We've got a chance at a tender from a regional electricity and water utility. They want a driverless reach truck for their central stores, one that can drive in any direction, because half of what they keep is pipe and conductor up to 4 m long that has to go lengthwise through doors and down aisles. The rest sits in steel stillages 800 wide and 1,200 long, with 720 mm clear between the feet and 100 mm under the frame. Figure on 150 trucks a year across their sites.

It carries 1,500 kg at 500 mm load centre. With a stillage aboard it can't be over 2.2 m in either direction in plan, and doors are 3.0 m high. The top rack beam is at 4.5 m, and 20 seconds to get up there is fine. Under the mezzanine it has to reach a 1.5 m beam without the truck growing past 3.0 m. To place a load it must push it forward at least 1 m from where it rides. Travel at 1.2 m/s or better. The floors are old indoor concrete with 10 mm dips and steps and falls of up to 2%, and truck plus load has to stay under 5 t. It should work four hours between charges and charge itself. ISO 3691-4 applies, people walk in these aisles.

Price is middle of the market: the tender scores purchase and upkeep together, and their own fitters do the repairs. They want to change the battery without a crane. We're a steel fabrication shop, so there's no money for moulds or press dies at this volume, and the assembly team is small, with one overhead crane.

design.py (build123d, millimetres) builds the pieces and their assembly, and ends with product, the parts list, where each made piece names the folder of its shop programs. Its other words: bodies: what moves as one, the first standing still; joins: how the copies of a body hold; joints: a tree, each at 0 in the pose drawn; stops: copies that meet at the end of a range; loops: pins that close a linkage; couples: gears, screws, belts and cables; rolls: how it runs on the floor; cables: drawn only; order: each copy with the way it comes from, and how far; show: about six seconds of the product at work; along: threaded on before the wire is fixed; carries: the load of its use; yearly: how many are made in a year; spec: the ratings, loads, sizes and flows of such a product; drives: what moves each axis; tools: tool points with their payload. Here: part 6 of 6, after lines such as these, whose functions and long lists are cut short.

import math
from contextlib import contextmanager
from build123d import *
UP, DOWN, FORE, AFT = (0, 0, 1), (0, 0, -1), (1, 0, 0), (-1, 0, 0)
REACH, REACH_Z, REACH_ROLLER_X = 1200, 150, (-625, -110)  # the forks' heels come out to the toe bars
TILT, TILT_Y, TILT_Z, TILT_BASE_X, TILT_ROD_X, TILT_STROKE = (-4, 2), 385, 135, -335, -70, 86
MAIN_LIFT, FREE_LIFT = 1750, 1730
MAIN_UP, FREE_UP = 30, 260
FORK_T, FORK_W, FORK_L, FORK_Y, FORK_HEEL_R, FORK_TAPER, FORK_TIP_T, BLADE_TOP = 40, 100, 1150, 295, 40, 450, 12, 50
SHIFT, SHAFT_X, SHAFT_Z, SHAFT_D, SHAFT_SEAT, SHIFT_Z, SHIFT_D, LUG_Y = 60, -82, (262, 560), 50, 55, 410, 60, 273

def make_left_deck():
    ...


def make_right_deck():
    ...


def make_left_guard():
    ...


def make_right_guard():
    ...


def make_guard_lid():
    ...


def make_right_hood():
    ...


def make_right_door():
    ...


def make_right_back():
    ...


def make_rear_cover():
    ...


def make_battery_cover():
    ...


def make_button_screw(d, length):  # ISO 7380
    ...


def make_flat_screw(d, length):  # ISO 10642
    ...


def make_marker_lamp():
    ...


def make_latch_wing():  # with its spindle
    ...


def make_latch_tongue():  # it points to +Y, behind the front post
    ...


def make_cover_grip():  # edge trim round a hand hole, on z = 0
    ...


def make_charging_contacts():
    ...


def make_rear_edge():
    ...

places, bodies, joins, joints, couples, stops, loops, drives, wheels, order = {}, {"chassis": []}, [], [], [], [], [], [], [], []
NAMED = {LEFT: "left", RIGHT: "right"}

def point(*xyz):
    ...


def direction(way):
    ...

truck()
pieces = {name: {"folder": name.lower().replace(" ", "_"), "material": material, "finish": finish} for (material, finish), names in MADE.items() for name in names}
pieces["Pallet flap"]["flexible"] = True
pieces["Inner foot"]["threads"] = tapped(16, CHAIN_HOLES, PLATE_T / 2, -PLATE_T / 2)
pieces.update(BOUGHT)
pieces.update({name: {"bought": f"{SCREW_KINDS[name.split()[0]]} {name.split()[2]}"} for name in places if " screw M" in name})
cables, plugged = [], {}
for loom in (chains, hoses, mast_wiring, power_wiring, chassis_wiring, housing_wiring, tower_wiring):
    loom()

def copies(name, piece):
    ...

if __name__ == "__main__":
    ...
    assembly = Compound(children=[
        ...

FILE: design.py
        *copies("Latch wing", make_latch_wing()),  # Latch wing
        *copies("Button screw M3x6", make_button_screw(3, 6)),  # Button screw M3x6
        *copies("Latch tongue", make_latch_tongue()),  # Latch tongue
        *copies("Flat screw M6x16", make_flat_screw(6, 16)),  # Flat screw M6x16
        *copies("Left guard", make_left_guard()),  # Left guard
        *copies("Guard lid", make_guard_lid()),  # Guard lid
        *copies("Marker lamp", make_marker_lamp()),  # Marker lamp
        *copies("Left deck", make_left_deck()),  # Left deck
        *copies("Right hood", make_right_hood()),  # Right hood
        *copies("Right back", make_right_back()),  # Right back
        *copies("Right door", make_right_door()),  # Right door
        *copies("Right guard", make_right_guard()),  # Right guard
        *copies("Right deck", make_right_deck()),  # Right deck
        *copies("Battery cover", make_battery_cover()),  # Battery cover
        *copies("Cover grip", make_cover_grip()),  # Cover grip
        *copies("Rear cover", make_rear_cover()),  # Rear cover
        *copies("Charging contacts", make_charging_contacts()),  # Charging contacts
        *copies("Rear edge", make_rear_edge()),  # Rear edge
    ])

product = {
    "name": "Driverless multi-directional reach truck",
    "yearly": 150,
    "pieces": pieces, "bodies": bodies, "joins": joins, "joints": joints, "couples": couples, "stops": stops, "loops": loops, "drives": drives, "cables": cables, "order": order,
    "rolls": {"along": direction(FORE), "wheels": wheels},
    "tools": [{"on": "Fork-1", "at": point(FORK_T + 500, 0, BLADE_TOP + 2 * MAIN_UP + FREE_UP), "payload_kg": 1500}],
    "carries": [{"on": ["Fork-1", "Fork-2"], "newtons": 14700}],
    "show": [{"move": {"roll": 700}, "seconds": 1},
             {"move": {"reach": REACH, "free lift": FREE_LIFT - FREE_UP}, "seconds": 1.2},
             {"move": {"main lift": 1100, "side shift": SHIFT}, "seconds": 1.2},
             {"move": {"tilt": TILT[0] + 1, "side shift": 0}, "seconds": 0.5},
             {"move": {"main lift": 0, "reach": 0}, "seconds": 1},
             {"move": {"free lift": 200, "tilt": 0}, "seconds": 0.7},
             {"move": {f"{side} {end} steer": 90 for side in NAMED.values() for end in ("front", "rear")}, "seconds": 1}],
    "spec": {"grams": 2900000, "volts": 48}}
